Subject: Unmanned survey boats for settling ponds, 20 a year

Hello,

We fit out monitoring equipment for a water utility with weedy settling ponds and small reservoirs. Staff now row out to take readings. We need a small unmanned surface boat driven by two air fans, because anything turning under water gets wrapped in weed within minutes. We expect to take 20 boats a year.

Each boat carries two of our probes, one to each side, in the water while it runs. A probe is 12 mm in diameter and weighs 0.4 kg; its lead is 3 to 6.5 mm thick. Each probe has its own logger board, 64 x 26 mm, 5 V, 0.6 W. Power comes from the packs that the site already charges: three-cell, 11.1 V, 5 Ah, hard case 138 x 46 x 37 mm, with an XT60 plug. Staff change packs on the bank without tools.

The boat should cruise at 1.2 m/s or more and run for 0.45 hours on a pack at 100 W. Each fan must give 9 N, for turning in wind. It must float in 100 mm of water with its payload. We need live pictures over the site's 4G network, and hand control out to 400 m. The camera must turn 90 degrees to each side by remote control; a tilt of 30 degrees up and down may be set before launching.

It travels on a van shelf, so keep it within 850 mm long, 1,050 mm wide and 500 mm high, and under 5.5 kg with its pack but without probes. It works in fresh water, rain, spray and full sun.

A lost link must stop the fans. So must a button on the boat, and the loggers must keep recording after either.

We understand that you have the usual workshop of a small-craft and instrument builder, with outside suppliers for metalwork, mouldings, castings, composites, printing, timber, electronics and coatings.

Regards,
Site Integration

# The design

**What the ponds ask for**

The worst cases are one fan at 9 N in a turn, both fans pushing high above the water, a 0.4 kg probe jolted at 2 g (7.8 N), and someone lifting the boat by its pods. At 20 boats a year, simple forming tools are reasonable for the large skins; the small complicated pieces should need no tools.

**1. Three hulls, with a fan over each outer one**

Two fans side by side on a single hull, their 270 mm guards touching, would stand 135 mm off centre and turn the boat with 9 × 0.135 = 1.2 N m. A catamaran spreads them but splits the battery and electronics between two narrow hulls. I choose a centre hull that holds both, and two small floats. The fans stand 325 mm off centre and give 9 × 0.325 = 2.9 N m. The boat steers by the difference in thrust, so no rudder gathers weed.

**2. Propeller size, and the price of a high thrust line**

A 254 mm propeller needs an ideal 77 W for 9 N (9^1.5 / √(2 × 1.2 × 0.0507)). A 200 mm one would need 98 W. At 8,000 rpm I allow 0.15 N m, or 126 W at the shaft. A 200 W, 900 rpm/V motor gives 0.0106 N m per ampere, so it draws 14 A. The 30 A controller is limited to 18 A, or 0.19 N m.

The axis is 296 mm above the keel, which keeps the blade tips about 100 mm above the water. Both fans together therefore push the bow down. The hull's run rises to the transom and its forefoot is full, so that it rests bow up, and the autopilot limits the pair to 10 N ahead. Either fan may still give 9 N in a turn.

The propellers push from behind their arms, so thrust presses each motor onto its mount instead of pulling on its screws.

**3. Formed skins, joined at one level seam**

Hull and deck are 1.6 mm ASA, vacuum-formed; the collar halves and float skins are 1.2 mm. Hand-laid glass fibre would also work, but every hull would need laying up and curing. Forming asks for draft, rounded corners and a flat flange: the hull's transom leans 4 degrees, the deck's 14. Laser-cut plywood frames, 4 mm thick, stiffen the skins.

**4. Outriggers that come off**

A 16 × 2 mm aluminium tube crosses the hull. On each side a printed saddle slides over it and is held by two M4 studs, with nuts inside the deck. An O-ring seals each end: 1.5 mm cord in 1.15 mm of room, a squeeze of 23%.

The beams and arms are 15 × 1.5 mm square tube; the beams also give the looms a dry way out. The beams sweep forward 15 degrees and so enter the pods ahead of the speed controllers.

- Arm under thrust: 9 N × 138 mm at the upper clamp bolt, over 250 mm³ net of holes, is 5 MPa.
- Beam, if a loaded 5.6 kg boat is lifted by both pods: 27.5 N × 199 mm / 332 mm³ is 16 MPa. 6063-T6 yields at 170 MPa or more, so both tubes hold, even with the stress tripled at a hole.
- Studs in that lift: 27.5 N × 228 mm over some 11 mm of deck face is 570 N for a pair, if the cross tube gives no help. The nylon and thin skin of this joint are untested at that load, so the boat is to be lifted by its hull. People will still grip the pods, so the joint must be proved well beyond that lift, and strengthened wherever it gives: saddle, skin or backing. Until then this need is missed; the test load, and the share of it that the cross tube takes, have still to be worked out.

**5. Two hatches for two kinds of access**

The battery is changed after every run. Its canopy has two nose hooks and four captive thumb screws, and squeezes a 6 mm foam gasket to 3.7. The pack lies between stops, under straps, with its plug on top.

The fore hatch is opened only for service. It is 1.5 mm aluminium with eight screws, and spacers set its 3 mm gasket to 2.

**6. Electronics above the bilge, heat into the water**

The power board stands on 20 mm standoffs under a drip roof. The computer, autopilot and radios sit in an O-ring-sealed box. The computer's 6 W pass through an aluminium block, the box's floor and a bent tray bonded to the hull bottom below the waterline. A vented box would cool more simply but admit damp air.

The deck button cuts both fan relays and the camera servo. A lost link drops the relays. The loggers are fed from the autopilot's 5 V converter, which neither of these cuts, and stay live.

**7. Probe boxes and camera**

A sealed box on each pod holds one logger, two lead glands and a slit clamp for the probe. The clamp's 12.3 mm bore closes on 12 mm with 0.9 mm of its 3 mm slit.

The post stands square to the foredeck, which slopes 7 degrees, but its top is cut level, so the camera pans about an upright axis. It turns on a ball bearing, so its servo carries only torque. When the boat heels 7 degrees, a 0.15 kg head at 35 mm needs about 0.006 N m, plus the drag of its lead; the servo is rated at 0.06. Tilt is a friction clamp with solid stops at 30 degrees each way. Its axis is 21 mm above the post's cap, and the head clears the cap by about 1.5 mm at full tilt down; at 16 mm it would strike.

**Making**

- Hull, deck and float skins: vacuum-formed ASA, trimmed on a router. The collar halves are formed too, and cut off level.
- Frames, trays, plates, panes, pads and gaskets: laser-cut; the fore tray and heat plates are also bent.
- Pods, saddles, canopy, guards, boxes and camera housings: sintered PA12. Hollow rooms, sockets and bosses come in one piece; the saddles' bores and the camera's bearing fits and pivots are machined afterwards.
- Beams and arms: sawn tube. The cross tube is also turned, grooved and milled.
- Root clamps and motor mounts: milled 6061-T6.
- Bought: motors, propellers, controllers, servo, camera, radios, battery, connectors, seals and fasteners.

**Assembly and service**

1. Bond the doubler, frames, trays, bulkhead and foam into the hull.
2. Bond the hatch frames and backings under the deck, fit button and switch, then close the hull and add the collar.
3. Bond in the cross tube, centred to 1 mm, and fit its O-rings.
4. Build each outrigger, draw its tested loom through and tighten its two nuts.
5. Plug in and screw on the arms; add floats and probe boxes.
6. Fit guards and propellers only after checking fan direction with a bench supply and a test signal.
7. Fit the post and camera, power board, closed electronics box and battery, then the hatches.

In each loom, fan power and signal run to the controller and a separate lead to the logger. The looms hang in drip loops beside the power board. Slack in each pod lets an arm come away before it is unplugged.

**Check against the brief**

- Length about 762 mm of 850, width 920 of 1,050, height 431 of 500: met as drawn. The cages must keep within these limits too.
- Mass under 5.5 kg: estimated at 4.2 to 4.8 kg. To be weighed.
- 9 N a fan: to be tested. The shaft gets 126 W against an ideal 77 W.
- 0.45 h at 100 W: met by calculation for a new pack. It takes 45 of 55.5 Wh, or 81%, which leaves little for an old pack: below 4.1 Ah it falls short, so the site's packs have to be measured.
- 1.2 m/s, 400 m of hand control, and live pictures through the 4G modem in the electronics box: to be tested.
- 100 mm of water: estimated hull draught 60 to 70 mm, with the probes clamped no lower than the keel; to be tested.
- Probes, loggers and packs: met for size. The probe has its 12.3 mm bore, its lead a gland for 3 to 6.5 mm, the logger 65 × 39 mm of room, and the pack a 142 × 48 mm bay with a soft end pad. The clamp's grip in the 7.8 N jolt, after the nylon relaxes, is to be tested.
- Camera pan of 90 degrees each way: not shown. The yoke turns that far, but the servo's travel isn't specified; 180 degrees must be ordered, and checked with the autopilot's pulses.
- Camera tilt of 30 degrees up and down: met as drawn at every pan angle, because the stops stand at 30 degrees and the post's top is level. A stop that prints short must be dressed. With a top square to the post, the range straight ahead would shift to about 23 up and 37 down, 7 degrees short.
- Pack change without tools: met, with thumb screws, hook-and-loop straps and a plug pulled by hand.
- Stop functions, with the loggers recording on: provided; to be tested on every boat.
- Rain, spray and sun: to be tested. The motors are open and rely on varnish and oil.
- Cost: not costed.

Weak spots remain. Bow trim depends on the autopilot's 10 N limit; at that thrust the stem is estimated to clear the water by only 15 mm with full payload, and the float noses run under. The floats, now set 4 degrees bow down, must be levelled or given fuller bows, and the trim worked out again from weighed parts before release. The guard rim stands about 19 mm ahead of the blade tips, open over 104 degrees at the bottom, so it fends off reeds from ahead but not hands from behind. The stop button is therefore on the foredeck, some 240 mm ahead of the propellers. A button does not save fingers: each propeller needs a cage all round, front and back, with gaps too small for a finger. It costs some thrust and weight, so both must be measured with it fitted. This need is missed so far: the gaps have to be worked out from their distance to the blades, the phase wires led clear of the cage, and 9 N reached within the 18 A limit.

The model that follows does not yet have the propeller cages, the corrected floats or the proven pod joint. No boat is to be released until the cages are on, the floats and trim are put right and the joint has passed.

design.py (build123d, millimetres) builds the pieces and their assembly, and ends with product, the parts list, where each made piece names the folder of its shop programs. Its other words: bodies: what moves as one, the first standing still; joins: how the copies of a body hold; joints: a tree, each at 0 in the pose drawn; holds_by: the pair that keeps a setting, or hand, or load; stops: copies that meet at the end of a range; cables: drawn only; order: each copy with the way it comes from, and how far; show: about six seconds of the product at work; carries: the load of its use; yearly: how many are made in a year; spec: the ratings, loads, sizes and flows of such a product; drives: what moves each axis; tools: tool points with their payload; balances: it walks, flies, swims or balances. Part 1 of 4:

FILE: design.py
"""Twin-fan trimaran survey boat: x forward from the transom, y to port, z up from the keel."""

import math
from bisect import bisect
from functools import cache

from build123d import *


SIDES = (-1, 1)  # starboard, port
UP, DOWN, AHEAD, ASTERN, PORT, STARBOARD = (0, 0, 1), (0, 0, -1), (1, 0, 0), (-1, 0, 0), (0, 1, 0), (0, -1, 0)
CLEAR = {2: 2.4, 2.5: 2.9, 3: 3.4, 4: 4.5}  # clearance holes
QUARTER = 4 / 3 * (math.sqrt(2) - 1)  # pull of a Bezier quarter ellipse
PILOT = 1.7  # for 2.2 tapping screws
BOND = 0.1  # glue line
FIT = 0.2  # play a side in printed sockets
TUBE_BOND = 0.15  # epoxy between a tube and its printed socket or plug, which is eased to the tube if tight
PRINT_WALL = 2.4
FOAM, FOAM_SET, SPACER_D = 3, 2, 6  # the closed-cell gaskets of fore hatch and pods, free and squeezed, and the hatch's stops
RUBBER, RUBBER_SET = 1, 0.8  # flat seal rings, free and squeezed
CORD, GROOVE = 2, (2.7, 1.5)  # O-rings, and the width and depth of their grooves
WASHER_T, SEAL_WASHER_T = {3: 0.5, 4: 0.8}, 1.5
WEEP_D = 3  # drains of post and head
PLY, SHEET = 4, 1.5  # frames and trays
CLINCH_HOLE = 4.2  # for M3 self-clinching nuts and standoffs
INSERT_HOLE, INSERT_BOSS = (4, 7.5), (8.5, 9.5)  # diameter and depth for M3 heat-set inserts
PLUG_GRIP = 0.05  # by which a socket springs open on its plug
FAR = 200  # a cut that passes right through

# ---- Centre hull: four vacuum-formed skins, bonded at one level seam
SEAM_Z = 90
WALL = 1.6
FORM_R, TRANSOM_R = 4, 2  # corners of the forming tools
SEAM_LINE = [(-10, 122), (18, 134), (50, 140), (160, 145), (270, 146), (400, 140), (510, 125), (640, 80), (748, 3)]  # x, half breadth; arcs through threes
# x, keel height, deadrise, half breadth of the chine, flare of the side.
# The run rises to the transom and the forefoot is full, so that she lies bow up against the high thrust line
KEEL_Z, DEADRISE = 1.5, 16  # of the straight middle body
HULL_ROWS = [(-6, 20, DEADRISE, 86, 9), (65, 8, DEADRISE, 90, 9), (140, KEEL_Z, DEADRISE, 92, 9), (300, KEEL_Z, DEADRISE, 92, 9), (400, KEEL_Z, DEADRISE, 90, 8), (500, KEEL_Z, DEADRISE, 76, 10), (570, 7, 23, 56, 15), (640, 29, 42, 32, 22), (690, 57, 50, 14, 28), (726, 93, 52, 8, 30)]
HULL_TRANSOM, HULL_RAKE = 2, 4  # inside of the transom at the seam, and its draft
# x, half breadth at the seam, half breadth and height of the shoulder, slope of the margin
DECK_ROWS = [(-6, 92, 85, 138, 22), (130, 101, 93, 140, 22), (290, 101, 93, 140, 22), (335, 98, 89, 138, 24), (375, 95, 85, 132, 28), (460, 87, 77, 131, 30), (540, 73, 63, 131, 32), (600, 55, 46, 121, 32), (650, 33, 25, 116, 32), (692, 9, 5, 102, 32)]
AFT_DECK_Z, FORE_DECK_Z = 145, 138
DECK_STEP = (312, 328)  # the ramp between them
BOW_KNUCKLE, BOW_SLOPE = 538, 7  # the foredeck falls from here
NOSE_X = 650  # and drops behind the collar from here
DECK_TRANSOM, DECK_RAKE = 2, 14
# x, half breadth of the inner edge, height
UPPER_COLLAR_ROWS = [(-10, 103, 8), (20, 98, 19), (55, 100, 23), (130, 104, 23), (290, 104, 23), (375, 98, 24), (460, 90, 24), (540, 76, 23), (600, 58, 22), (650, 37, 20), (700, 7, 18), (750, -36, 15)]
LOWER_COLLAR_ROWS = [(-10, 104, 8), (20, 99, 20), (55, 102, 26), (130, 106, 27), (290, 106, 27), (400, 103, 27), (480, 94, 25), (560, 78, 23), (640, 48, 19), (690, 25, 16), (725, 3, 13), (750, -20, 10)]
COLLAR_WALL, COLLAR_LIP = 1.2, 1.6  # the lip: from the seam's edge to the inside of the collar
COLLAR_END, COLLAR_RAKE, COLLAR_QUARTER = -6, 20, 46  # its stern end, and where it starts to narrow toward it
COLLAR_CREST, COLLAR_FOOT = 0.32, -6  # the crest as a share of the breadth; the centre of the section
STRIP = (1.2, 4.4)  # over the edge of the seam
DRAIN_Z, DRAIN_D, DRAIN_NOTCH = 29, 8, 16

# ---- Hatches
CANOPY_PLAN = [(17, 70), (170, 72), (260, 60), (309, 48)]  # x, half breadth
AFT_OPENING = [(36, 49), (170, 53), (255, 46), (295, 38)]  # inside the coaming
COAMING_H, COAMING_BOND, AFT_FRAME_W = 3.2, 0.4, 8  # above the deck; adhesive round it; the frame reaches under the whole gasket
GIRDER = [(46, 0), (60, -4), (270, -4), (284, 0)]  # along its sides the frame's rib is so much deeper
CANOPY_FOAM, CANOPY_GAP, CANOPY_SEAL = 6, 3.7, (2.6, 7.6)  # its closed-cell gasket of the soft grade (35 kPa at most), free and squeezed, and from where to where it lies round the opening
CANOPY_SKIRT, SKIRT_GAP, CANOPY_ROUND = 1.8, 1, 3  # the turned-down edge that stiffens the flange and shields the gasket
CANOPY_SCREWS, THUMB_BOSS, THUMB_NECK = [(23, 40), (150, 66)], (10, 7), 8.7  # flat captive thumb screws at the tail and amidships, outside the gasket
HOOK_YS, HOOK, HOOK_PLAY = (22, 30), (7, 3.5, 3.5), 0.9  # two hooks under the canopy's nose: web, reach and depth of the toe
GUIDE_XS, GUIDE = (56, 266), (14, 3, 7)  # lugs that centre the canopy in its opening
HATCH_PLAN = [(357, 61), (535, 53)]
FORE_OPENING = [(368, 48), (524, 41)]
HATCH_SIDE_SCREWS, HATCH_END_SCREWS = [(370, 54), (446, 51), (520, 47.5)], [(362, 0), (530, 0)]  # the last keep the gasket squeezed across the ends
HATCH_R, HATCH_T = 8, SHEET
FRAME_T, FRAME_RIB, CANOPY_WALL, GLAZING_T = 3, (2, 4), 2, 1.2
CANOPY_Z, HATCH_Z = AFT_DECK_Z + CANOPY_GAP, FORE_DECK_Z + FOAM_SET
CANOPY_TOP, HATCH_TOP = CANOPY_Z + PRINT_WALL, HATCH_Z + HATCH_T
HOOK_Z = AFT_DECK_Z - WALL - BOND - FRAME_T - FRAME_RIB[1]  # the hooks bear on the frame's rib
# x, half breadth, height of the crown
CANOPY_ROWS = [(38, 22, 157), (70, 35, 166), (100, 47, 179), (135, 54, 187), (165, 56, 190), (200, 54, 188), (240, 46, 179), (275, 32, 165), (299, 15, 153)]
SCOOP_ROWS = [(68, 14, 167), (90, 27, 181), (115, 35, 195), (137, 38, 200)]
SCOOP_Z, SCOOP_MOUTH, SCOOP_FULL = 160, (112, 140), 2.2
SIDE_WINDOW, WINDOW_TAIL = [(206, 154), (249, 154), (235, 176), (180, 176)], (164, 169)  # x, z; the tip of its rounded after end
WINDSCREEN = [(235, 182), (253, 154), (310, 154), (310, 182)]
PILLAR = 3
# y, trailing edge, leading edge, height, thickness
WING_ROWS = [(0, 48, 108, 171, 5), (62, 50, 103, 176, 5), (168, 57, 80, 189, 3)]
WING_PYLON = [(22, CANOPY_TOP), (101, CANOPY_TOP), (101, 176), (42, 176)]
WING_TIP = [(44, 195), (52, 186), (80, 186), (74, 194)]
PYLON_T, TIP_T = 5, 2
WING_SCREW_X, WING_PEG_X, WING_PEG_D = 84, 46, 3
ANTENNA_AT, ANTENNA_H, SMA_HOLE = (382, 40), 188, 6.5  # SMA bulkhead, 1/4-36
GNSS_X, GNSS = 430, (36, 32, 12)
VENT_X, VENT = 503, 42
GNSS_BOOT, GNSS_HOLE, VENT_HOLE, VENT_R = (6, 6), 16, 6, 10  # under the positioning unit, whose plug passes, and the breather
BUTTON_AT, BUTTON_HOLE = (343, -30, FORE_DECK_Z + RUBBER_SET), 12.2
SWITCH_Y, SWITCH_UP, SWITCH_HOLE = 56, 28, 16.2  # the main switch in the deck's transom, above the seam and beside the battery's way

# ---- Inside the hull
AFT_FLOOR_X, FRAME_XS, BULKHEAD_X = 52, (150, 293), 528
AFT_TRAY, AFT_TRAY_Z = [(13, 14), (30, 14), (44, 42), (58, 42), (66, 33), (136, 33), (144, 42), (301, 42)], 32
TAB_Y, TAB_W = 30, 12
TRAY_WINDOWS = [(109, 0, 108, 32), (245, 0, 86, 54)]  # x, y, length, breadth
FRAME_TOP, FRAME_ARM, FLOOR_HALF, LIMBER_R = SEAM_Z - 4, 10, 54, 8
FOAM_BLOCK, CORNER_GAP = 25, 1.5
BULKHEAD_WINDOW, BULKHEAD_WINDOW_AT = (48, 40), (31, 52)
BATTERY_X, BATTERY, BATTERY_Z = 107, (138, 46, 37), AFT_TRAY_Z + SHEET
BAY_L, BAY_PAD = 142, 5  # the foam pad takes up packs of 137.5 to 139.5; a hard case is 139 x 47 at most
BAY_END = BATTERY_X + BATTERY[0] / 2
STRAP_XS, STRAP = (76, 128), (20, 1.5)
STOP_L, STOP_H = 18, 14  # stops at the bay's ends; the frames' horns beside it are as high
STOP_XS = [BAY_END - BAY_L - STOP_L / 2, BAY_END + STOP_L / 2]

# ---- Power board, raised out of the bilge under a drip roof
BOARD_X, BOARD, BOARD_CORNER, BOARD_HOLES = 249, (110, 80, 1.6), 3, (62, 71)
STANDOFF_H, ROOF_H, ROOF, ROOF_T = 20, 35, (180, 308, 46), 1  # the roof: from, to, half breadth
ROOF_RISE, ROOF_EDGE, ROOF_PAD = 4, 3, (8, 2.6)  # from eaves to ridge; drip edges down at the eaves and lips up at the ends; the screws' pads
LEAD_TIE_X, BRIDGE_Z, LEAD_BRIDGE, TIE_SLOT = 184, -1, (7, 1.8), (3.5, 2)  # the battery lead is tied to a bridge under the ridge: its underside, length and thickness; the tie's way over it
BATTERY_WIRE_D, BATTERY_WIRE_X, BATTERY_WIRE_YS = 4, 160, (-8, -14)  # 12 AWG; where the pack's own leave it
BOARD_Z = AFT_TRAY_Z + STANDOFF_H
BATTERY_LEAD_AT, FAN_PLUG_AT, LEAD_PLUG_AT = (-46, 0), [(-46, s * 21) for s in SIDES], [(-46, s * 33) for s in SIDES]  # on the board
SWITCH_PLUG_AT, BUTTON_PLUG_AT, PAN_PLUG_AT, HARNESS_PLUG_AT = (13, 2), (13, 13), (35, 14.25), (49, 0)
XT60_PINS, XT30_PINS, VH_PINS = [(3.6, 0), (-3.6, 0)], [(2.5, 0), (-2.5, 0)], [(0, 1.98), (0, -1.98)]  # plus, minus
XT60, XT30, PH4, VH2 = (15.8, 8.2, 24), (10.4, 5.4, 16), (10, 4.5, 8), (8.5, 8, 16.5)  # socket with its plug
XH2, XH3, XH12 = (6, 7.5, 11), (6, 10, 11), (6, 32.4, 11)

# ---- Electronics box, on a tray whose wings pass its heat through the bottom to the water
FORE_TRAY, TRAY_FLAT, TRAY_WING, TRAY_BEND_R = (366, 494), 40, 30, 2  # from, to; half breadth of the flat
TRAY_TONGUE = (524, 20)  # its end, and its breadth
FORE_TRAY_Z = KEEL_Z + TRAY_FLAT * math.tan(math.radians(DEADRISE)) + BOND
BOX_X, BOX, BOX_R, BOX_RIM, BOX_WALL, BOX_SILL = 446, (132, 78, 66), 8, (10, 4), 2, (6, 2)
BOX_Z, BOX_FEET, BOX_EAR, BOX_SEAL_INSET = FORE_TRAY_Z + SHEET, (-71, 71), 9, 7.6
BOX_SCREWS = [(-60, 33), (0, 37), (60, 33)]  # outside the O-ring
HARNESS_SOCKET, COAX_SOCKET, DATA_SOCKETS = (14, 0), (14, 23), [(43, -12), (43, 12)]  # in the lid; the last are for the head and the positioning unit
# IEC 61076-2 panel sockets: thread in the panel, its pitch and length, flats, height above the panel
SOCKETS = {12: (16, 1.5, 15, 19, 4), 8: (10, 0.75, 12, 12, 3)}
PLUGS = {12: (8.5, 15, 22, 32), 8: (6.5, 10, 15, 24)}  # their angled plugs: length of thread, diameter, height and length of the arm
COAX_PLUG = (16, 14)  # height and length of the arm
COMPUTER_HOLES = [(-52, 24.5), (6, 24.5)]  # Raspberry Pi pattern, 58 x 49
COMPUTER_Z, PILLAR_H = 20, 8  # the computer hangs face down, its processor on the heat block
USB_X, USB_YS, USB_Z, USB_SHELL, USB_GRIP = COMPUTER_HOLES[0][0] + 83.5, (1, 19), COMPUTER_Z - 4.5, (9, 12, 4.5), (16, 15, 8)  # USB-A
HEAT_BLOCK, HEAT_BLOCK_AT, PROCESSOR, GAP_PAD = (20, 20, 15), (COMPUTER_HOLES[0][0] + 25.5, -4.5), (15, 15, 2.4), 1.5
SHELF, SHELF_Z = [(-55.5, 28), (50, 28)], COMPUTER_Z + BOARD[2] + PILLAR_H
AUTOPILOT, AUTOPILOT_X, PAD_T = (54, 39, 17), -23, 3
RECEIVER, MODEM, RADIO_X, RADIO_Y = (40, 18, 7), (40, 24, 7), 30, 13

# ---- Cross tube, saddles and beams
ROOT_X, BEAM_Z = 195, 127
CROSS_TUBE = (16, 2, 216)  # diameter, wall, length
CROSS_WINDOW, WINDOW_Y = (28, 10), 62  # one for each loom, outboard of the power board, so that it drains into the bilge
TUBE_END, TUBE_CHAMFER = (15.9, 12), (0.6, 1.5)  # turned for the saddle's bore: diameter and length; the lead-in of both, across and along
TUBE_CORD, TUBE_GROOVE, TUBE_GROOVE_IN = 1.5, (13.7, 2), 4.5  # its O-ring; the groove's diameter and width, and its middle from the end
SADDLE_BORE, SADDLE_FLOOR_Y = 16, 110  # bored; the tube ends 2 short of the floor
DECK_TUBE_HOLE = CROSS_TUBE[0] + 0.5
TUBE, TUBE_WALL, TUBE_R = 15, 1.5, 0.5  # square tube of beams and arms
BEAM_SWEEP, BEAM_KNEE_Y, BEAM_L = 15, 114, 218
SOCKET_DEPTHS, WIRE_WAY = (19, 34), 11  # in saddle and pod; an XT30 plug passes
SADDLE_R, SADDLE_Z, SADDLE_Y, SADDLE_ROUND = 25, 123, 136, 21
SADDLE_SCREW_X, SADDLE_SEAT_Y, SADDLE_SEAT_D, BACKING_Y = 19, 111.5, 7.4, 84
SADDLE_RELIEF = [(148, 80), (145, 100), (139, 109), (131, 114.5), (122, 117)]  # y, z: clears the collar
SOCKET, WIRE_D, WIRE_PITCH = 23, 3, 3.1  # over the pod's socket

# ---- Outriggers, in their own frame: y = 0 under the fan
FAN_Y, FAN_Z = 325, 296
POD_X, POD_L, POD_R, POD_Z, POD_ROUND = 170, 70, 35, 141, 9  # its after edge is square
POD_LUG, POD_FOOT = (14, 31), (28, 8)  # set back into the pod, and height; breadth and height
POD_RIM_R, POD_RIM_L, POD_SCREW_R, POD_PLATE_T = 27, 9, 31, 3
POD_SEAL_R, POD_LOBE = 32, (8, 5)  # the gasket's rebate in the rim; radius and length of the lobes that lead it inside the screws
POD_PLATE_X = POD_X - POD_PLATE_T  # the plate bears on the rim and its inserts
GROMMET_Z, GROMMET_HOLE = 121, 10
PHASE_HOLES = [(-1.75, -1), (1.75, -1), (0, 2)]  # y and z in the grommet
CABIN_Z, CABIN_W = 104, 42
CABIN_BOLTS, CABIN_BOLT_Z, CABIN_SINK = (183, 225), 98, 6
CABIN_SIDE = [(104, 70), (263, 70), (238, CABIN_Z), (172, CABIN_Z), (166, 100), (128, 98), (104, 87)]  # x, z
TONGUE = (176, 232, 10, 93)  # the pod's keel: from, to, thickness, bottom
TONGUE_GAP = (189, 219, 103)  # it is cut away between its bolts: from, to, top
FLOAT_PANES = [[(188, 87), (221, 84), (221, 92.5), (194, 92.5)], [(226, 84), (245, 82.5), (238, 92.5), (226, 92.5)]]
PANE_T = 1
HUMP_ROWS, HUMP_Y = [(106, 4, 91), (115, 8, 98), (126, 9, 102), (138, 8, 101)], 10
ESC, ESC_X = (40, 9, 24), 206
ESC_PLUG, ESC_PLUG_AT = (18, 15.6, 5.6), (195, 154)  # x and z
HEAT_PLATE, HEAT_PLATE_T = (60, 22, 32), 2  # leg, foot, height
ARM_X, ARM_Z, ARM_L = 145, 129, 145
CLAMP_W, CLAMP_H, CLAMP_GAP, CLAMP_BACK, CLAMP_BOLTS = 24, 38, 1, 7, (138, 158)
HEAT_Z = sum(CLAMP_BOLTS) / 2
MOUNT_X, MOUNT_T, MOUNT_R, MOUNT_W, MOUNT_Z = 135, 20, 16, 21, 222
MOUNT_BOLTS, MOUNT_CHANNEL = (236, 262), ARM_X + TUBE / 2 - MOUNT_X
MOUNT_FLOOR, MOUNT_BORE, MOUNT_COUNTERBORE, MOUNT_THREAD = 5, 7, 6, 9
ARM_PLUG_L, ARM_PLUG_RIM = 46, (14, 1.5)
MOTOR_HOLES = [(8, 0), (-8, 0), (0, 9.5), (0, -9.5)]  # M3, 16 x 19 cross
MOTOR_D, MOTOR_H, MOTOR_SEAT, MOTOR_BEARINGS = 28, 31, 36, (2, 23.5)
PHASE_PLUG, PHASE_PLUG_Z, WIRE_TIE_Z = (16, 8, 28), 244, 216
PROP_D, PROP_PITCH, PROP_HUB, PROP_ANGLES = 254, 114, 9, (8, -35)
BLADE_ROWS = [(4, 9, 5), (14, 11, 4.2), (30, 20, 3.2), (50, 26, 2.6), (75, 25, 2.2), (100, 19, 1.7), (118, 13, 1.3), (PROP_D / 2, 6, 1)]  # radius, chord, thickness
GUARD_R, GUARD_X, GUARD_RIM, GUARD_ARC = 135, 120, (5.5, 12), 256
GUARD_HUB_D, GUARD_HUB_T, GUARD_SKIRT, GUARD_SCREW_R = 37, 4, 6, 12
SPOKE_ROWS = [(12, 153, 12), (48, 152.5, 12), (70, 141.5, 12), (108, 134, 9.5), (132, GUARD_X, 10)]  # radius, x, depth
SPOKE_TS, SPOKE_PITCH, SPOKE_BEND = (7.5, 5, 5, 5, 7.5), 50, 25  # the outer two carry the rim's free ends
PAYLOAD_X, PAYLOAD_Z, PAYLOAD, PAYLOAD_R = 261, 113, (84, 52), 9
PAYLOAD_BACK, PAYLOAD_COVER, PAYLOAD_SPIGOT, COVER_WALL = 12, 26, 13, 2
COVER_LAND, COVER_RELIEF, COVER_RAMP = 3.5, 0.6, (17.6, 19.3)  # the wall over the O-ring; the mouth is wider, so that the screw holes miss the ring
BACK_RIB, BACK_RIB_Y, COVER_RIB, COVER_RIB_Y = 2, 13.5, 1.2, 10  # ribs tie the long walls against the O-ring's push: their thickness, and the place of each pair
RIB_TOPS, RIB_ZS = (8, 13.5), (5, 10)  # the back's ribs: their tops under the logger's sockets and under its board; where the pair starts, and the middle one steps down
COVER_RECESS, COIN_SLOT = (8, 20, 0.9), (1.8, 12, 2.5)  # at both ends of the box: along x, along z, depth
PAYLOAD_GLAND, PAYLOAD_SCREW_Y = (26.5, -11), 14  # a gland each side, for the probes' leads
GLAND_HOLE, GLAND_WALL, GLAND_BORE, GLAND_HS = 12.3, 3, 6.5, (19, 22)  # M12 x 1.5; heights of the brass and the nylon one
LEAD_Y, LEAD_HOLE, LEAD_RING = 8, 8, 13  # the supply comes through the pod's lug, inside an O-ring
CLIP_AT, CLIP, CLIP_SLIT = (4, -52, -17), (12.3, 17, 10), 3  # a screw draws it shut on a standard 12 mm probe: bore, outside, height
CLIP_SCREW_X, CLIP_EARS, CLIP_NUT_Y = -11, (-5.5, 7), 4.5  # from its centre: the screw, the faces of its ears and the nut's seat
COVER_SCREW_X, SEAL_X = 15.5, 21.5  # from the back
LOGGER, LOGGER_X, LOGGER_Z, LOGGER_SCREW = (64, 26), 15, 5, (27, 7)

# ---- Floats, in their own frame: origin on the seam at the stern
FLOAT_AT, FLOAT_TRIM = (58, 68), 4  # x and z of that origin; bow down
FLOAT_WALL = 1.2
FLOAT_LINE = [(-4, 44), (100, 46), (190, 45), (270, 32), (338, 3)]
FLOAT_HULL_ROWS = [(-4, -30, 14, 36, 8), (100, -32, 14, 38, 8), (190, -31, 16, 36, 10), (250, -26, 24, 27, 16), (300, -15, 36, 13, 24), (334, 3, 44, 5, 30)]
FLOAT_DECK_ROWS = [(-4, 39, 31, 8, 14), (50, 41, 32, 17.5, 30), (190, 40, 31, 18, 32), (240, 34, 25, 18, 34), (280, 24, 16, 14, 34), (310, 13, 8, 8, 32), (334, 4, 2.5, 1, 30)]
FLOAT_TOP = 24  # the flat that carries the cabin
CABIN_PEGS, PEG_D = (62, 190), 4
FLOAT_FOAM, FLOAT_FOAM_X = (120, 38, 25), 124
BUMPER = (10, 92, 15)

# ---- Camera post, square to the foredeck; its top is cut level
POST_X, POST, POST_R, POST_FLOOR, CAP_T = 608, (62, 28, 83), 7, 4, 7
POST_FLANGE, POST_FLANGE_T = [(-46, 22), (28, 15)], 1.5  # its foot, bedded on the deck
POST_SCREW_X, CAP_SCREW_X, CAP_SINK, POST_CABLE_X = 16, 25.5, 3.2, -17.6
POST_HOLE, POST_BORE, POST_BUSH_L, CAP_BORE = 14, 10.5, 5, 7  # the leads' small plugs pass these bores
BUSH_GRIP = 1.1  # the slit rubber bushes that then close them are a tenth oversize
POST_BACKING = [(-36, 34), (30, 15)]  # fills the flat of the foredeck
CAMERA_LEAD_D, CAMERA_LEAD_Y, CORE_D, CORE_PITCH, CORE_Y = 4, -1.8, 1.1, 1.5, 2.4  # the leads in the post's bore
PAN_X, SERVO_Z, SERVO_EARS = -2, 67, (-19.2, 8.6)
SERVO_BOTTOM, SERVO_PLUG, SERVO_PLUG_X = -15.9, (20, 8, 2.8), -6  # the plug lies under the case
PAN_BEARING = (12, 21, 5)  # 6801
YOKE_R, YOKE_FLOOR, CHEEK, HEAD_TONGUE, FRICTION_T = 12.5, 10, 3.5, 8, 0.8
TILT_AT, TILT_RANGE = (5, 21), 30  # from the pan axis on the cap; so high that the head's chin clears the cap
TILT_BORE, TILT_STOPS, YOKE_NOSE = 4.1, (-8, -5, 5, 10), 16  # the stop flats begin and end so far from the pivot's plumb
HEAD_X, HEAD_Z, HEAD = 16, -4, (28, 74, 31)  # from the tilt axis
HEAD_CHIN = [(0, 0), (9, 0), (23, 2), (28, 10)]  # x and z from its lower after edge
HEAD_WALL, HEAD_LID_T = 2, 3
EYE_Y, EYE_Z, EYE_D = 20, 15, 14
CAMERA, LENS_Y, LENS_D, LENS_BEZEL = (26, 60, 20), 15, 14, (18, 2.5)
LID_SCREW_X, CAMERA_SCREW_Y, HEAD_SCREW_Y = -4, 18, 33.5
HEAD_LEAD_Z = 21.5  # the lead enters the housing's back
RELIEF_HOLE, RELIEF_PANEL = (8, 7.3), 1.6  # for its strain relief bushing: diameter and flats, and the wall round them
RELIEF_HEAD, RELIEF_TAIL, RELIEF_CORD = (11, 9.7, 4.8), 7.2, 3.8  # the bushing: its head's diameter, flats and height
HEAD_PLUG, HEAD_PLUG_Y, HEAD_PLUG_Z, RANGER_BACK = (3, 6, 9), 10, 14, 12.6  # one on the ranger, one under the camera


# ---- Helpers
def tan(degrees):
    return math.tan(math.radians(degrees))


def sin(degrees):
    return math.sin(math.radians(degrees))


def cos(degrees):
    return math.cos(math.radians(degrees))


def steps(a, b, count):
    return [a + (b - a) * k / (count - 1) for k in range(count)]


def both_sides(points):
    return [(x, s * y) for x, y in points for s in SIDES]


def diagonals(r):
    return [(r * cos(a), r * sin(a)) for a in (45, 135, 225, 315)]


def facing(at, way=UP):
    return Location(Plane(at, z_dir=way))


def bosses(points, way, d, length, mode=Mode.ADD):
    with Locations(*[facing(p, way) for p in points]):
        Cylinder(d / 2, length, align=(Align.CENTER, Align.CENTER, Align.MIN), mode=mode)


def holes(points, way, d, depth):
    bosses(points, way, d, depth, Mode.SUBTRACT)


def lead_in(points, way, d, size=0.5):
    with Locations(*[facing(p, way) for p in points]):
        Cone(d / 2 + size, d / 2, size, align=(Align.CENTER, Align.CENTER, Align.MIN), mode=Mode.SUBTRACT)


def insert_seats(points, way):
    bosses(points, way, *INSERT_BOSS)
    holes(points, way, *INSERT_HOLE)


def block(xs, ys, zs, mode=Mode.ADD):
    with Locations((min(xs), min(ys), min(zs))):
        Box(*(abs(b - a) for a, b in (xs, ys, zs)), align=Align.MIN, mode=mode)


def plan(half, radius=HATCH_R):
    """A face that is the same on both sides of the centre line."""
    with BuildSketch() as face:
        Polygon(*[(x, -y) for x, y in half], *half[::-1], align=None)
        fillet(face.vertices(), radius)
    return face.sketch


def plate(face, thickness, drilled=()):
    """A flat piece on z = 0; drilled: (diameter, places)."""
    with BuildPart() as flat:
        with BuildSketch():
            add(face)
            for d, places in drilled:
                with Locations(*places):
                    Circle(d / 2, mode=Mode.SUBTRACT)
        extrude(amount=thickness)
    return flat.part


def mirrored(part):
    return mirror(part, about=Plane.XZ)


def eased(rows, x):
    """The row at x, on curves that pass through the given rows and never overshoot them."""
    rates = [[(v - u) / (b[0] - a[0]) for u, v in zip(a, b)] for a, b in zip(rows, rows[1:])]
    slopes = [rates[0], *([2 * p * q / (p + q) if p * q > 0 else 0 for p, q in zip(a, b)] for a, b in zip(rates, rates[1:])), rates[-1]]
    k = min(max(bisect([r[0] for r in rows], x) - 1, 0), len(rows) - 2)
    h = rows[k + 1][0] - rows[k][0]
    t = (x - rows[k][0]) / h
    return [(1 + 2 * t) * (1 - t) ** 2 * a + t * (1 - t) ** 2 * h * p + t * t * (3 - 2 * t) * b + t * t * (t - 1) * h * q for a, b, p, q in zip(rows[k], rows[k + 1], slopes[k], slopes[k + 1])]


def arch(points):
    return Wire([Edge.make_spline(points, parameters=list(range(len(points)))), Edge.make_line(points[-1], points[0])])


def skin(corners, first, last, grow, radius, count):
    """A smooth solid along X. corners(x) runs anticlockwise round the section; its sides move out by grow, square to the surface, and all corners but the two ends are rounded."""
    wires = []
    for x in steps(first, last, count):
        here, ahead = ([Vector(x, y, z) for y, z in corners(x + d)] for d in (0, 0.5))
        sides = []
        for k in range(len(here) - 1):
            along = (here[k + 1] - here[k]).normalized()
            out = Vector(0, along.Z, -along.Y)
            sides.append([here[i] + out * (grow * math.hypot(1, 2 * (ahead[i] - here[i]).dot(out))) for i in (k, k + 1)])
        points = [sides[0][0], *(a + (b - a) * ((c - a).cross(d - c).X / (b - a).cross(d - c).X) for (a, b), (c, d) in zip(sides, sides[1:])), sides[-1][1]]
        edges, start = [], points[0]
        for k, corner in enumerate(points[1:-1], 1):
            back, on = (points[k - 1] - corner).normalized(), (points[k + 1] - corner).normalized()
            half = back.get_angle(on) / 2
            room = 0.4 * min((here[k] - here[k - 1]).length, (here[k + 1] - here[k]).length) * tan(half)
            r = radius * room / math.hypot(radius, room) + grow
            leg, pull = r / tan(half), r * 4 / 3 * tan(45 - half / 2)
            edges += [Edge.make_line(start, corner + back * leg), Edge.make_bezier(corner + back * leg, corner + back * (leg - pull), corner + on * (leg - pull), corner + on * leg)]
            start = corner + on * leg
        wires.append(Wire([*edges, Edge.make_line(start, points[-1]), Edge.make_line(points[-1], points[0])]))
    return Solid.make_loft(wires)


def hood(rows, base, grow=0, full=2.8, span=None, y=0, count=12):
    """A blister along X that stands on the height base; rows: x, half breadth, crown."""
    wires = []
    for x in steps(*(span or (rows[0][0] - grow, rows[-1][0] + grow)), count):
        here, ahead = eased(rows, x), eased(rows, x + 0.5)
        half, top = (here[i] + grow * math.hypot(1, 2 * (ahead[i] - here[i])) for i in (1, 2))
        reach = [(abs(cos(a)) ** full + abs(sin(a)) ** full) ** (-1 / full) for a in range(0, 181, 15)]
        wires.append(arch([(x, y + half * r * cos(15 * k), base + (top - base) * r * sin(15 * k)) for k, r in enumerate(reach)]))
    return Solid.make_loft(wires)


def foil(plane, chord, thick):
    """A wing section about the plane's origin, its nose toward +x."""
    upper = [(0.5, 0), (0.44, 0.3), (0.2, 0.5), (-0.15, 0.4), (-0.42, 0.2), (-0.5, 0.12)]
    points = [plane.from_local_coords((chord * u, thick * v)) for u, v in [*upper[:0:-1], *[(u, -v) for u, v in upper]]]
    return arch(points)


def side_view(points, grow=0, radius=0, half=FAR):
    """A prism across the boat, of that outline in x and z."""
    with BuildPart() as prism:
        with BuildSketch(Plane.XZ) as outline:
            Polygon(*points, align=None)
            if radius:
                fillet(outline.vertices(), radius)
            if grow:
                offset(amount=grow, kind=Kind.INTERSECTION)
        extrude(amount=half, both=True)
    return prism.part


# ---- Frames of reference
OUTRIGGERS = [Location((0, s * FAN_Y, 0)) for s in SIDES]
ON_FLOAT = Location((FLOAT_AT[0], 0, FLOAT_AT[1]), (0, FLOAT_TRIM, 0))
FLOATS = [o * ON_FLOAT for o in OUTRIGGERS]
BEAMS = [Location((ROOT_X, s * BEAM_KNEE_Y, BEAM_Z), (0, 0, s * (90 - BEAM_SWEEP))) for s in SIDES]  # x along the beam
MOTORS = [o * Location(Plane((MOUNT_X, 0, FAN_Z), x_dir=PORT, z_dir=ASTERN)) for o in OUTRIGGERS]
PAYLOADS = [o * Location((PAYLOAD_X, 0, PAYLOAD_Z)) for o in OUTRIGGERS]
ON_TRANSOM = Location((HULL_TRANSOM + SEAM_Z * tan(HULL_RAKE), 0, 0), (0, -HULL_RAKE, 0))
ON_SWITCH = Location((DECK_TRANSOM, 0, SEAM_Z), (0, DECK_RAKE, 0)) * facing((-WALL, SWITCH_Y, SWITCH_UP), ASTERN)  # on the outside, z outward
IN_BOX = Location((BOX_X, 0, BOX_Z))
ON_LID = IN_BOX * Location((0, 0, BOX[2] + SHEET))
ON_BOARD = Location((BOARD_X, 0, BOARD_Z + BOARD[2]))
ON_POST = Location((POST_X, 0, FORE_DECK_Z - (POST_X - BOW_KNUCKLE) * tan(BOW_SLOPE)), (0, BOW_SLOPE, 0))
POST_TOP = Location((0, 0, POST[2]), (0, -BOW_SLOPE, 0))  # in the post's own frame
ON_CAP = ON_POST * POST_TOP  # level, under the cap
ON_SERVO = ON_CAP * Location((PAN_X, 0, SERVO_Z - POST[2]), (0, 0, 180))
ON_PAN = ON_CAP * Location((PAN_X, 0, CAP_T))
ON_TILT = ON_PAN * Location((TILT_AT[0], 0, TILT_AT[1]))
HEAD_TOP, HEAD_PLUG_X = HEAD_Z + HEAD[2], HEAD_X + HEAD[0] - RANGER_BACK - HEAD_PLUG[0] / 2
ON_CAMERA = ON_TILT * Location((HEAD_X + HEAD[0] / 2, 0, HEAD_TOP + HEAD_LID_T))
ROOF_Z = BOARD_Z + BOARD[2] + ROOF_H
BATTERY_TOP = BATTERY_Z + BATTERY[2]
ON_BATTERY_PLUG = Location(Plane((STRAP_XS[0], -XT60[2] / 2, BATTERY_TOP + STRAP[1] + XT60[1] / 2), x_dir=AHEAD, z_dir=PORT))  # the XT60 lies on the after strap, in the open hatch
TUBE_SEAL_Y = CROSS_TUBE[2] / 2 - TUBE_GROOVE_IN
HATCH_SCREWS = both_sides(HATCH_SIDE_SCREWS) + HATCH_END_SCREWS
BOARD_SCREWS = both_sides([(s * BOARD_HOLES[0] / 2, BOARD_HOLES[1] / 2) for s in SIDES])


def across(x, thickness=PLY):
    """Stands a flat piece across the boat, its middle at x."""
    return Location(Plane.YZ.offset(x - thickness / 2))


def spot(frame, *at):
    return (frame * Location(at)).position


def heading(frame, *way):
    return spot(frame, *way) - frame.position


# ---- Centre hull
def vee(rows, top):
    """Corners of a hard-chine bottom, open at the height top."""

    def corners(x):
        _, keel, deadrise, chine, flare = eased(rows, x)
        z = keel + chine * tan(deadrise)
        y = chine + (top - z) * tan(flare)
        return [(-y, top), (-chine, z), (0, keel), (chine, z), (y, top)]

    return corners


def roof(rows, seam):
    """Corners of a deck with leaning sides and a ridge, open below the seam."""

    def corners(x):
        _, foot, shoulder, z, slope = eased(rows, x)
        y = foot + (foot - shoulder) * 8 / max(z - seam, 4)
        return [(y, seam - 8), (shoulder, z), (0, z + shoulder * tan(slope)), (-shoulder, z), (-y, seam - 8)]

    return corners


def seam_outline(line):
    """The flange, seen from above."""
    with BuildSketch() as outline:
        with BuildLine():
            for s in SIDES:
                for k in range(0, len(line) - 1, 2):
                    ThreePointArc(*[(x, s * y) for x, y in line[k : k + 3]])
            x, y = line[-1]
            ThreePointArc((x, y), (x + y / 2, 0), (x, -y))
            Line(*both_sides(line[:1]))
        make_face()
    return outline.sketch


def seam_breadth(x):
    k = 2 * min(max(bisect([p[0] for p in SEAM_LINE[::2]], x) - 1, 0), len(SEAM_LINE) // 2 - 1)
    arc = Edge.make_three_point_arc(*SEAM_LINE[k : k + 3])
    return arc.arc_center.Y + math.sqrt(arc.radius**2 - (x - arc.arc_center.X) ** 2)


def deck_side(z):
    """Half breadth of the deck's inside at the cross tube."""
    _, foot, shoulder, top, _ = eased(DECK_ROWS, ROOT_X)
    return foot + (shoulder - foot) * (z - SEAM_Z) / (top - SEAM_Z)


def round_transom(body, grow):
    transom = body.faces().filter_by(GeomType.PLANE).sort_by(Axis.X)[0]
    fillet(transom.edges() - transom.edges().filter_by(Axis.Y), TRANSOM_R + grow)


def hull_body(grow=0):
    """The inside of the hull, or with grow its outside."""
    lean = tan(HULL_RAKE)
    with BuildPart() as body:
        add(skin(vee(HULL_ROWS, SEAM_Z + 25), HULL_ROWS[0][0], HULL_ROWS[-1][0], grow, FORM_R, 22))
        add(side_view([(HULL_TRANSOM - 30 * lean, SEAM_Z + 30), (HULL_TRANSOM + 100 * lean, SEAM_Z - 100), (4 * FAR, SEAM_Z - 100), (4 * FAR, SEAM_Z + 30)], grow), mode=Mode.INTERSECT)
        round_transom(body, grow)
    return body.part


def deck_body(grow=0):
    """The inside of the deck, or with grow its outside."""
    aft, fore, tip = AFT_DECK_Z - WALL, FORE_DECK_Z - WALL, DECK_ROWS[-1][0]
    nose = fore - (NOSE_X - BOW_KNUCKLE) * tan(BOW_SLOPE)
    profile = [(DECK_TRANSOM - 20 * tan(DECK_RAKE), SEAM_Z - 20), (tip + 1, SEAM_Z - 20), (tip - 4, SEAM_Z + 8), (NOSE_X, nose), (BOW_KNUCKLE, fore), (DECK_STEP[1], fore), (DECK_STEP[0], aft), (DECK_TRANSOM + (aft - SEAM_Z) * tan(DECK_RAKE), aft)]
    with BuildPart() as body:
        add(skin(roof(DECK_ROWS, SEAM_Z), DECK_ROWS[0][0], tip + 2, grow, FORM_R, 26))
        add(side_view(profile, grow, FORM_R), mode=Mode.INTERSECT)
        round_transom(body, grow)
    return body.part


def formed_shell(body, line, seam, wall, way):
    """The sheet over a forming tool, with its flange; way: 1 for a deck, -1 for a bottom."""
    with BuildPart() as shell:
        add(body(wall))
        block((-FAR, 4 * FAR), (-FAR, FAR), (seam + way * wall / 2, seam - way * 50), Mode.SUBTRACT)
        with BuildSketch(Plane.XY.offset(seam)):
            add(seam_outline(line))
        extrude(amount=way * wall)
        add(body(), mode=Mode.SUBTRACT)
    return shell.part


def make_hull():
    with BuildPart() as hull:
        add(formed_shell(hull_body, SEAM_LINE, SEAM_Z, WALL, -1))
        holes([spot(ON_TRANSOM, -5, 0, DRAIN_Z)], heading(ON_TRANSOM, *AHEAD), DRAIN_D, 6)
    return hull.part


def round_aft_opening(outer, inner=None):
    """The after opening, grown by outer; with inner, only the band between the two."""
    with BuildSketch() as band:
        add(plan(AFT_OPENING))
        offset(amount=outer)
        if inner is not None:
            add(round_aft_opening(inner) if inner else plan(AFT_OPENING), mode=Mode.SUBTRACT)
    return band.sketch


def make_deck():
    with BuildPart() as deck:
        add(formed_shell(deck_body, SEAM_LINE, SEAM_Z, WALL, 1))
        with BuildSketch(Plane.XY.offset(FORE_DECK_Z - 5)):
            add([round_aft_opening(FRAME_RIB[0] + COAMING_BOND), plan(FORE_OPENING)])
            with Locations(*both_sides(CANOPY_SCREWS), *HATCH_SCREWS):
                Circle(CLEAR[3] / 2)
            with Locations(BUTTON_AT[:2]):
                Circle(BUTTON_HOLE / 2)
        extrude(amount=20, mode=Mode.SUBTRACT)
        holes([(ROOT_X, -FAR, BEAM_Z)], PORT, DECK_TUBE_HOLE, 2 * FAR)
        holes([(ROOT_X + s * SADDLE_SCREW_X, -FAR, BEAM_Z) for s in SIDES], PORT, CLEAR[4], 2 * FAR)
        holes([spot(ON_POST, s * POST_SCREW_X, 0, 2) for s in SIDES], heading(ON_POST, *DOWN), CLEAR[3], 6)
        holes([spot(ON_POST, 0, 0, 2)], heading(ON_POST, *DOWN), POST_HOLE, 6)
        holes([spot(ON_SWITCH, 0, 0, 2)], heading(ON_SWITCH, *DOWN), SWITCH_HOLE, 6)
    return deck.part


def collar_body(rows, grow=0):
    """The inside of a collar half, or with grow its outside; it stands on z = 0 and reaches a little below."""
    wires = []
    for x in [*steps(rows[0][0] - 3, COLLAR_QUARTER, 4)[:-1], *steps(COLLAR_QUARTER, rows[-1][0], 26)]:
        _, inner, high = eased(rows, x)
        wide = [math.hypot(1, 2 * d) for d in (eased(rows, x + 0.5)[1] - inner, seam_breadth(x + 0.5) - seam_breadth(x))]
        inner, outer = inner + COLLAR_WALL * wide[0], seam_breadth(x) - COLLAR_LIP * wide[1]
        crest = inner + COLLAR_CREST * (outer - inner)
        feet, top = (inner - grow * wide[0], outer + grow * wide[1]), high + grow
        flanks = [Edge.make_bezier((x, y, COLLAR_FOOT), (x, y, COLLAR_FOOT + QUARTER * (top - COLLAR_FOOT)), (x, crest + QUARTER * (y - crest), top), (x, crest, top)) for y in feet]
        wires.append(Wire([*flanks, Edge.make_line(*[(x, y, COLLAR_FOOT) for y in feet])]))
    with BuildPart() as body:
        add(Solid.make_loft(wires))
        add(side_view([(COLLAR_END + z * tan(COLLAR_RAKE), z) for z in (40, -10)] + [(4 * FAR, -10), (4 * FAR, 40)], grow), mode=Mode.INTERSECT)
        round_transom(body, grow)
        split(bisect_by=Plane.XZ, keep=Keep.BOTTOM)
    return body.part


def collar_half(rows):
    with BuildPart() as collar:
        add(collar_body(rows, COLLAR_WALL))
        split(bisect_by=Plane.XY, keep=Keep.TOP)
        add(collar_body(rows), mode=Mode.SUBTRACT)
        mirror(about=Plane.XZ)
    return collar.part


def make_upper_collar():
    return collar_half(UPPER_COLLAR_ROWS)


def make_lower_collar():
    return collar_half(LOWER_COLLAR_ROWS)


def make_rubbing_strip():
    with BuildPart() as strip:
        with BuildSketch():
            add(seam_outline(SEAM_LINE))
            offset(amount=STRIP[0])
            add(seam_outline(SEAM_LINE), mode=Mode.SUBTRACT)
        extrude(amount=STRIP[1] / 2, both=True)
    return strip.part


# ---- Frames, trays and flotation
def hull_section(x, top, gap, half=FAR):
    """The hull's inside at x, up to the height top, less a gap; drawn in y and z."""
    with BuildSketch() as section:
        Polygon(*vee(HULL_ROWS, SEAM_Z + 25)(x), align=None)
        offset(amount=-gap, kind=Kind.INTERSECTION)
        fillet(section.vertices(), FORM_R + 1)
        Rectangle(2 * half, top, align=(Align.CENTER, Align.MIN), mode=Mode.INTERSECT)
    return section.sketch


def frame_face(x, top, half=FAR, tray=None, horn=0):
    """A floor with a limber hole and two tabs, which stand horn above its tray; with tray, a frame whose arms run on up the sides."""
    with BuildSketch() as face:
        add(hull_section(x, top, BOND, half))
        if tray:
            with Locations((0, tray)):
                RectangleRounded(2 * (eased(HULL_ROWS, x)[3] - FRAME_ARM), FAR, FRAME_ARM, align=(Align.CENTER, Align.MIN), mode=Mode.SUBTRACT)
        with Locations(*[(s * TAB_Y, tray or top) for s in SIDES]):
            Rectangle(TAB_W, SHEET + horn, align=(Align.CENTER, Align.MIN))
        if horn:
            fillet(face.vertices().filter_by(lambda v: abs(v.Y - (tray or top) - SHEET - horn) < 0.01), 4)
        with Locations((0, eased(HULL_ROWS, x)[1])):
            Circle(LIMBER_R, mode=Mode.SUBTRACT)
    return face.sketch


def make_aft_floor():
    return plate(frame_face(AFT_FLOOR_X - PLY / 2, AFT_TRAY_Z, FLOOR_HALF, horn=STOP_H), PLY)


def make_frame():
    return plate(frame_face(FRAME_XS[0], FRAME_TOP, tray=AFT_TRAY_Z, horn=STOP_H), PLY)


def make_bulkhead():
    with BuildPart() as bulkhead:
        with BuildSketch():
            add(hull_section(BULKHEAD_X + PLY / 2, FRAME_TOP, BOND / 2))
            Circle(LIMBER_R + 3, mode=Mode.SUBTRACT)
            with Locations(*[(s * BULKHEAD_WINDOW_AT[0], BULKHEAD_WINDOW_AT[1]) for s in SIDES]):
                RectangleRounded(*BULKHEAD_WINDOW, HATCH_R, mode=Mode.SUBTRACT)
        extrude(amount=PLY)
    return bulkhead.part


def make_battery_stop():
    with BuildSketch() as face:
        Rectangle(STOP_L, STOP_H, align=(Align.CENTER, Align.MIN))
        fillet(face.vertices().group_by(Axis.Y)[-1], 4)
        Rectangle(TAB_W, 2 * SHEET)
    return plate(face.sketch, PLY)


def make_battery_pad():
    return plate(RectangleRounded(STOP_L, STOP_H, 2), BAY_PAD)


def make_transom_doubler():
    with BuildSketch() as face:
        add(hull_section(HULL_TRANSOM, FRAME_TOP, CORNER_GAP, FLOOR_HALF))
        RectangleRounded(DRAIN_NOTCH, 2 * DRAIN_Z + DRAIN_NOTCH, 6, mode=Mode.SUBTRACT)  # clears the bung, and lets the last water out
        fillet(face.vertices().group_by(Axis.Y)[0], 2)
    return plate(face.sketch, PLY)


def make_bow_foam():
    return plate(hull_section(BULKHEAD_X + PLY / 2 + 2 * FOAM_BLOCK, FRAME_TOP, CORNER_GAP), FOAM_BLOCK)


def make_aft_tray():
    with BuildPart() as tray:
        with BuildSketch():
            add(plan(AFT_TRAY, 4))
            with Locations(*both_sides([(x, TAB_Y) for x in (AFT_FLOOR_X, *FRAME_XS)])):
                Rectangle(PLY + FIT, TAB_W + FIT, mode=Mode.SUBTRACT)
            with Locations(*both_sides([(x, (BATTERY[1] + STRAP[1]) / 2) for x in STRAP_XS])):
                SlotOverall(STRAP[0] + 4, 3, mode=Mode.SUBTRACT)
            with Locations(*[(x, 0) for x in STOP_XS]):
                Rectangle(TAB_W + FIT, PLY + FIT, mode=Mode.SUBTRACT)
            with Locations(*[(BOARD_X + x, y) for x, y in BOARD_SCREWS]):
                Circle(CLINCH_HOLE / 2, mode=Mode.SUBTRACT)
            for x, y, length, breadth in TRAY_WINDOWS:
                with Locations((x, y)):
                    RectangleRounded(length, breadth, HATCH_R, mode=Mode.SUBTRACT)
        extrude(amount=SHEET)
    return tray.part


def fore_tray_outline(half):
    with BuildSketch() as outline:
        add(plan([(x, half) for x in FORE_TRAY], 3))
        add(plan([(x, TRAY_TONGUE[1] / 2) for x in (BOX_X, TRAY_TONGUE[0])], 3))
    return outline.sketch


def make_fore_tray():
    """A flat for the box, between two wings that lie on the bottom."""
    tip = Vector(TRAY_FLAT + TRAY_WING * cos(DEADRISE), TRAY_WING * sin(DEADRISE))
    under = [Vector(0, 0), Vector(TRAY_FLAT, 0), tip]
    upper = [tip + Vector(-sin(DEADRISE), cos(DEADRISE)) * SHEET, Vector(TRAY_FLAT - SHEET * tan(DEADRISE / 2), SHEET), Vector(0, SHEET)]
    with BuildPart() as tray:
        with BuildSketch(Plane.YZ.offset(FORE_TRAY[0])) as section:
            Polygon(*under, *upper, align=None)
            fillet(section.vertices().sort_by_distance(upper[1])[0], TRAY_BEND_R)
            fillet(section.vertices().sort_by_distance(under[1])[0], TRAY_BEND_R + SHEET)
            mirror(about=Plane.YZ)
        extrude(amount=FORE_TRAY[1] - FORE_TRAY[0])
        fillet(tray.edges().filter_by(lambda e: e.length < 2 * SHEET and abs(e.center().Y) > TRAY_FLAT + TRAY_WING / 2), 3)
        extrude(fore_tray_outline(TRAY_FLAT / 2), SHEET)
        holes([(BOX_X + x, 0, 0) for x in BOX_FEET], UP, CLINCH_HOLE, SHEET)
    return tray.part


# ---- Hatches
def hatch_ring(outline, opening, screws, thickness, hole=CLEAR[3]):
    with BuildSketch() as ring:
        add(plan(outline))
        add(plan(opening), mode=Mode.SUBTRACT)
    return plate(ring.sketch, thickness, [(hole, screws)])

def make_aft_hatch_frame():
    """Bonded under the deck, below the gasket; its coaming stands up through the opening."""
    tops = [(x, y, FRAME_T) for x, y in both_sides(CANOPY_SCREWS)]
    (tail_x, tail_y), (side_x, side_y) = CANOPY_SCREWS
    half, depth = INSERT_BOSS[0] / 2, (-FRAME_RIB[1], FRAME_T)
    with BuildPart() as frame:
        extrude(round_aft_opening(AFT_FRAME_W, 0), FRAME_T)
        for s in SIDES:  # lugs tie the inserts to the rib
            block((tail_x, AFT_OPENING[0][0] - 1), (s * tail_y - half, s * tail_y + half), depth)
            block((side_x - half, side_x + half), (s * (AFT_OPENING[1][1] + 1), s * side_y), depth)
        with BuildSketch(Plane.XY.offset(-FRAME_RIB[1])):
            add(round_aft_opening(FRAME_RIB[0], 0))
        extrude(amount=AFT_DECK_Z + COAMING_H - HOOK_Z)
        with BuildPart():  # the deeper sides keep the deck from sinking between the screws
            extrude(Pos(0, 0, -FRAME_RIB[1]) * round_aft_opening(FRAME_RIB[0], 0), GIRDER[1][1])
            add(side_view([(x, z - FRAME_RIB[1]) for x, z in GIRDER]), mode=Mode.INTERSECT)
        holes([(ROOT_X, -FAR, BEAM_Z - HOOK_Z - FRAME_RIB[1])], PORT, CROSS_TUBE[0] + 1, 2 * FAR)  # clears the cross tube
        insert_seats(tops, DOWN)
    return frame.part


def make_fore_hatch_frame():
    """Bonded under the deck round the opening, with a boss for each insert."""
    with BuildPart() as frame:
        add(hatch_ring(HATCH_PLAN, FORE_OPENING, HATCH_SCREWS, FRAME_T))
        with BuildSketch():  # a rib round the opening
            add(plan(FORE_OPENING))
            offset(amount=FRAME_RIB[0])
            add(plan(FORE_OPENING), mode=Mode.SUBTRACT)
        extrude(amount=-FRAME_RIB[1])
        insert_seats([(x, y, FRAME_T) for x, y in HATCH_SCREWS], DOWN)
    return frame.part


def make_canopy_gasket():
    return plate(round_aft_opening(*CANOPY_SEAL[::-1]), CANOPY_FOAM)


def make_hatch_gasket():
    return hatch_ring(HATCH_PLAN, FORE_OPENING, HATCH_SCREWS, FOAM, SPACER_D + 2 * FIT)


def make_fore_hatch():
    vents = [(VENT_X + x, y) for x, y in diagonals(VENT_R)]
    return plate(plan(HATCH_PLAN), HATCH_T, [(CLEAR[3], HATCH_SCREWS), (SMA_HOLE, both_sides([ANTENNA_AT])), (GNSS_HOLE, [(GNSS_X, 0)]), (VENT_HOLE, vents)])


@cache
def bubble(grow=0):
    return hood(CANOPY_ROWS, AFT_DECK_Z + grow / 4, grow)


def side_windows():
    sill, _, _, brow = SIDE_WINDOW
    with BuildPart() as prism:
        with BuildSketch(Plane.XZ) as outline:
            with BuildLine():
                Polyline(*SIDE_WINDOW)
                for end in (sill, brow):
                    Bezier(WINDOW_TAIL, (WINDOW_TAIL[0], end[1]), end)
            make_face()
            fillet(outline.vertices().sort_by(Axis.X)[-2:], 1.5)
        extrude(amount=FAR, both=True)
    return prism.part


def canopy_flange():
    with BuildPart() as flange:
        with BuildSketch(Plane.XY.offset(AFT_DECK_Z + SKIRT_GAP)):
            add(plan(CANOPY_PLAN))
        extrude(amount=CANOPY_TOP - AFT_DECK_Z - SKIRT_GAP)
        fillet(flange.edges().group_by(Axis.Z)[-1], CANOPY_ROUND)
        with BuildSketch(Plane.XY.offset(CANOPY_Z)):
            add(plan(CANOPY_PLAN))
            offset(amount=-CANOPY_SKIRT)
        extrude(amount=-CANOPY_GAP, mode=Mode.SUBTRACT)
    return flange.part


def make_canopy():
    """Its nose hooks under the hatch frame; four thumb screws draw its sides and tail down."""
    (web, reach, toe), edge = HOOK, AFT_OPENING[-1][0]
    front, catch = edge - HOOK_PLAY, HOOK_Z
    hook = [(front - web, CANOPY_Z + 1), (front - web, catch - toe), (edge + reach, catch - toe), (edge + reach, catch - 0.8), (edge + FRAME_RIB[0], catch), (front, catch), (front, CANOPY_Z + 1)]
    with BuildPart() as canopy:
        add(hood(SCOOP_ROWS, SCOOP_Z, full=SCOOP_FULL, count=6))
        add(hood(SCOOP_ROWS, SCOOP_Z - CANOPY_WALL, -CANOPY_WALL, SCOOP_FULL, SCOOP_MOUTH, count=4), mode=Mode.SUBTRACT)
        add(bubble())
        split(bisect_by=Plane.XY.offset(CANOPY_Z + 1), keep=Keep.TOP)
        add(canopy_flange())
        add(bubble(-CANOPY_WALL), mode=Mode.SUBTRACT)
        add(side_windows(), mode=Mode.SUBTRACT)
        with BuildPart(mode=Mode.SUBTRACT):
            add(side_view(WINDSCREEN, radius=2))
            block((0, 2 * FAR), (-PILLAR / 2, PILLAR / 2), (0, FAR), Mode.SUBTRACT)
        feet = [(x, y, AFT_DECK_Z) for x, y in both_sides(CANOPY_SCREWS)]
        bosses(feet, UP, *THUMB_BOSS)  # the screws clamp these on the deck
        holes(feet, UP, CLEAR[3], THUMB_BOSS[1])
        holes(feet, UP, 6.6, THUMB_BOSS[1] - PRINT_WALL)  # the retainer rises in here
        with Locations(*[(0, s * sum(HOOK_YS) / 2, 0) for s in SIDES]):
            add(side_view(hook, half=(HOOK_YS[1] - HOOK_YS[0]) / 2))
        for x, ((x0, y0), (x1, y1)) in zip(GUIDE_XS, (AFT_OPENING[:2], AFT_OPENING[2:])):
            slope = (y1 - y0) / (x1 - x0)
            for s in SIDES:
                with Locations(Plane((x, s * (y0 + slope * (x - x0)), CANOPY_Z), x_dir=(1, s * slope, 0), z_dir=UP)):
                    block((0, GUIDE[0]), (-s * 2 * FIT, -s * (2 * FIT + GUIDE[1])), (-GUIDE[2], 1))
        chamfer(canopy.edges().filter_by(lambda e: abs(e.center().Z - CANOPY_Z + GUIDE[2]) < 0.01 and e.length > 2 * GUIDE[1] and abs(e.center().Y) > HOOK_YS[1] + 1), 1)
        holes([(WING_PEG_X, s * WING_ROWS[1][0], CANOPY_TOP) for s in SIDES], DOWN, WING_PEG_D + 2 * FIT, PRINT_WALL)
        with Locations(*[facing((WING_SCREW_X, s * WING_ROWS[1][0], CANOPY_Z), DOWN) for s in SIDES]):
            CounterSinkHole(CLEAR[3] / 2, 6.8 / 2, PRINT_WALL, 90)
    return canopy.part


def make_glazing():
    """One smoked liner behind all four windows."""
    with BuildPart() as glazing:
        add(bubble(-CANOPY_WALL - 2 * BOND))
        add(bubble(-CANOPY_WALL - 2 * BOND - GLAZING_T), mode=Mode.SUBTRACT)
        block((WINDOW_TAIL[0] - 4, 2 * FAR), (-FAR, FAR), (CANOPY_Z + 1, FAR), Mode.INTERSECT)
    return glazing.part


def make_wing():
    y, tip = WING_ROWS[1][0], WING_ROWS[-1][0]
    with BuildPart() as wing:
        add(Solid.make_loft([foil(Plane(((aft + fore) / 2, s, z), x_dir=AHEAD, z_dir=STARBOARD), fore - aft, thick) for s, aft, fore, z, thick in WING_ROWS], ruled=True))
        with Locations((0, y, 0)):
            add(side_view(WING_PYLON, radius=1, half=PYLON_T / 2))
        with Locations((0, tip, 0)):
            add(side_view(WING_TIP, radius=2, half=TIP_T / 2))
        insert_seats([(WING_SCREW_X, y, CANOPY_TOP)], UP)
        bosses([(WING_PEG_X, y, CANOPY_TOP)], DOWN, WING_PEG_D, PRINT_WALL - 0.8)
        mirror(about=Plane.XZ)
        add(hood(SCOOP_ROWS, SCOOP_Z - 10, 1.5, SCOOP_FULL + 0.4, count=6), mode=Mode.SUBTRACT)  # clears the scoop and the canopy
        add(bubble(0.6), mode=Mode.SUBTRACT)
    return wing.part


# ---- Electronics box and power board
def box_outline(inset=0):
    """The box seen from above; from its rim inward the corners share their centres."""
    return RectangleRounded(BOX[0] - 2 * inset, BOX[1] - 2 * inset, BOX_R + BOX_RIM[0] - inset if inset else BOX_R, mode=Mode.PRIVATE)


def make_electronics_box():
    """Walls and rim; its sill is bonded to the aluminium floor."""
    length, width, height = BOX
    sill = SHEET + BOND
    with BuildPart() as box:
        with BuildSketch(Plane.XY.offset(sill)):
            add(box_outline())
            add(plan([(s * (length / 2 - BOX_SILL[0]), width / 2 - BOX_SILL[0]) for s in SIDES], BOX_R - BOX_SILL[0]), mode=Mode.SUBTRACT)
        extrude(amount=BOX_SILL[1])
        with BuildSketch(Plane.XY.offset(sill)):
            add(box_outline())
            add(plan([(s * (length / 2 - BOX_WALL), width / 2 - BOX_WALL) for s in SIDES], BOX_R - BOX_WALL), mode=Mode.SUBTRACT)
        extrude(amount=height - sill)
        with BuildSketch(Plane.XY.offset(height)):
            add(box_outline())
            add(box_outline(BOX_RIM[0]), mode=Mode.SUBTRACT)
        extrude(amount=-BOX_RIM[1])
        insert_seats([(x, y, height) for x, y in both_sides(BOX_SCREWS)], DOWN)
        with BuildSketch(Plane.XY.offset(height)):  # the O-ring's groove
            add(box_outline(BOX_SEAL_INSET - GROOVE[0] / 2))
            add(box_outline(BOX_SEAL_INSET + GROOVE[0] / 2), mode=Mode.SUBTRACT)
        extrude(amount=-GROOVE[1], mode=Mode.SUBTRACT)
    return box.part


def make_box_floor():
    """Carries the computer and its heat; an ear at each end holds the closed box on its tray."""
    with BuildSketch() as floor:
        add(box_outline())
        SlotCenterToCenter(BOX_FEET[1] - BOX_FEET[0], BOX_EAR)
    return plate(floor.sketch, SHEET, [(CLEAR[3], [(x, 0) for x in BOX_FEET]), (CLINCH_HOLE, both_sides(COMPUTER_HOLES))])


def make_heat_block():
    return plate(Rectangle(*HEAT_BLOCK[:2]), HEAT_BLOCK[2])


def make_box_lid():
    with BuildSketch() as lid:
        add(box_outline())
        with Locations(*both_sides(BOX_SCREWS[1:2])):
            Circle(INSERT_BOSS[0] / 2)
        fillet(lid.vertices().filter_by(lambda v: 1 < abs(v.X) < INSERT_BOSS[0] / 2 - 0.2), 3)
    sockets = [(SOCKETS[12][0] + FIT, [HARNESS_SOCKET]), (SOCKETS[8][0] + FIT, DATA_SOCKETS), (SMA_HOLE, both_sides([COAX_SOCKET]))]
    return plate(lid.sketch, SHEET, [(CLEAR[3], both_sides(BOX_SCREWS)), *sockets])


def make_shelf():
    with BuildSketch() as shelf:
        add(plan(SHELF, 4))
        with Locations((AUTOPILOT_X, 0)):
            RectangleRounded(AUTOPILOT[0] - 14, AUTOPILOT[1] - 14, 4, mode=Mode.SUBTRACT)
    return plate(shelf.sketch, SHEET, [(CLEAR[2.5], both_sides(COMPUTER_HOLES))])


def make_power_board():
    pins = lambda plugs, places: [(x + u, y + v) for x, y in plugs for u, v in places]
    return plate(RectangleRounded(*BOARD[:2], BOARD_CORNER), BOARD[2], [(3.2, BOARD_SCREWS), (3, pins([BATTERY_LEAD_AT], XT60_PINS)), (1.8, pins(FAN_PLUG_AT, XT30_PINS)), (1.7, pins([SWITCH_PLUG_AT], VH_PINS))])
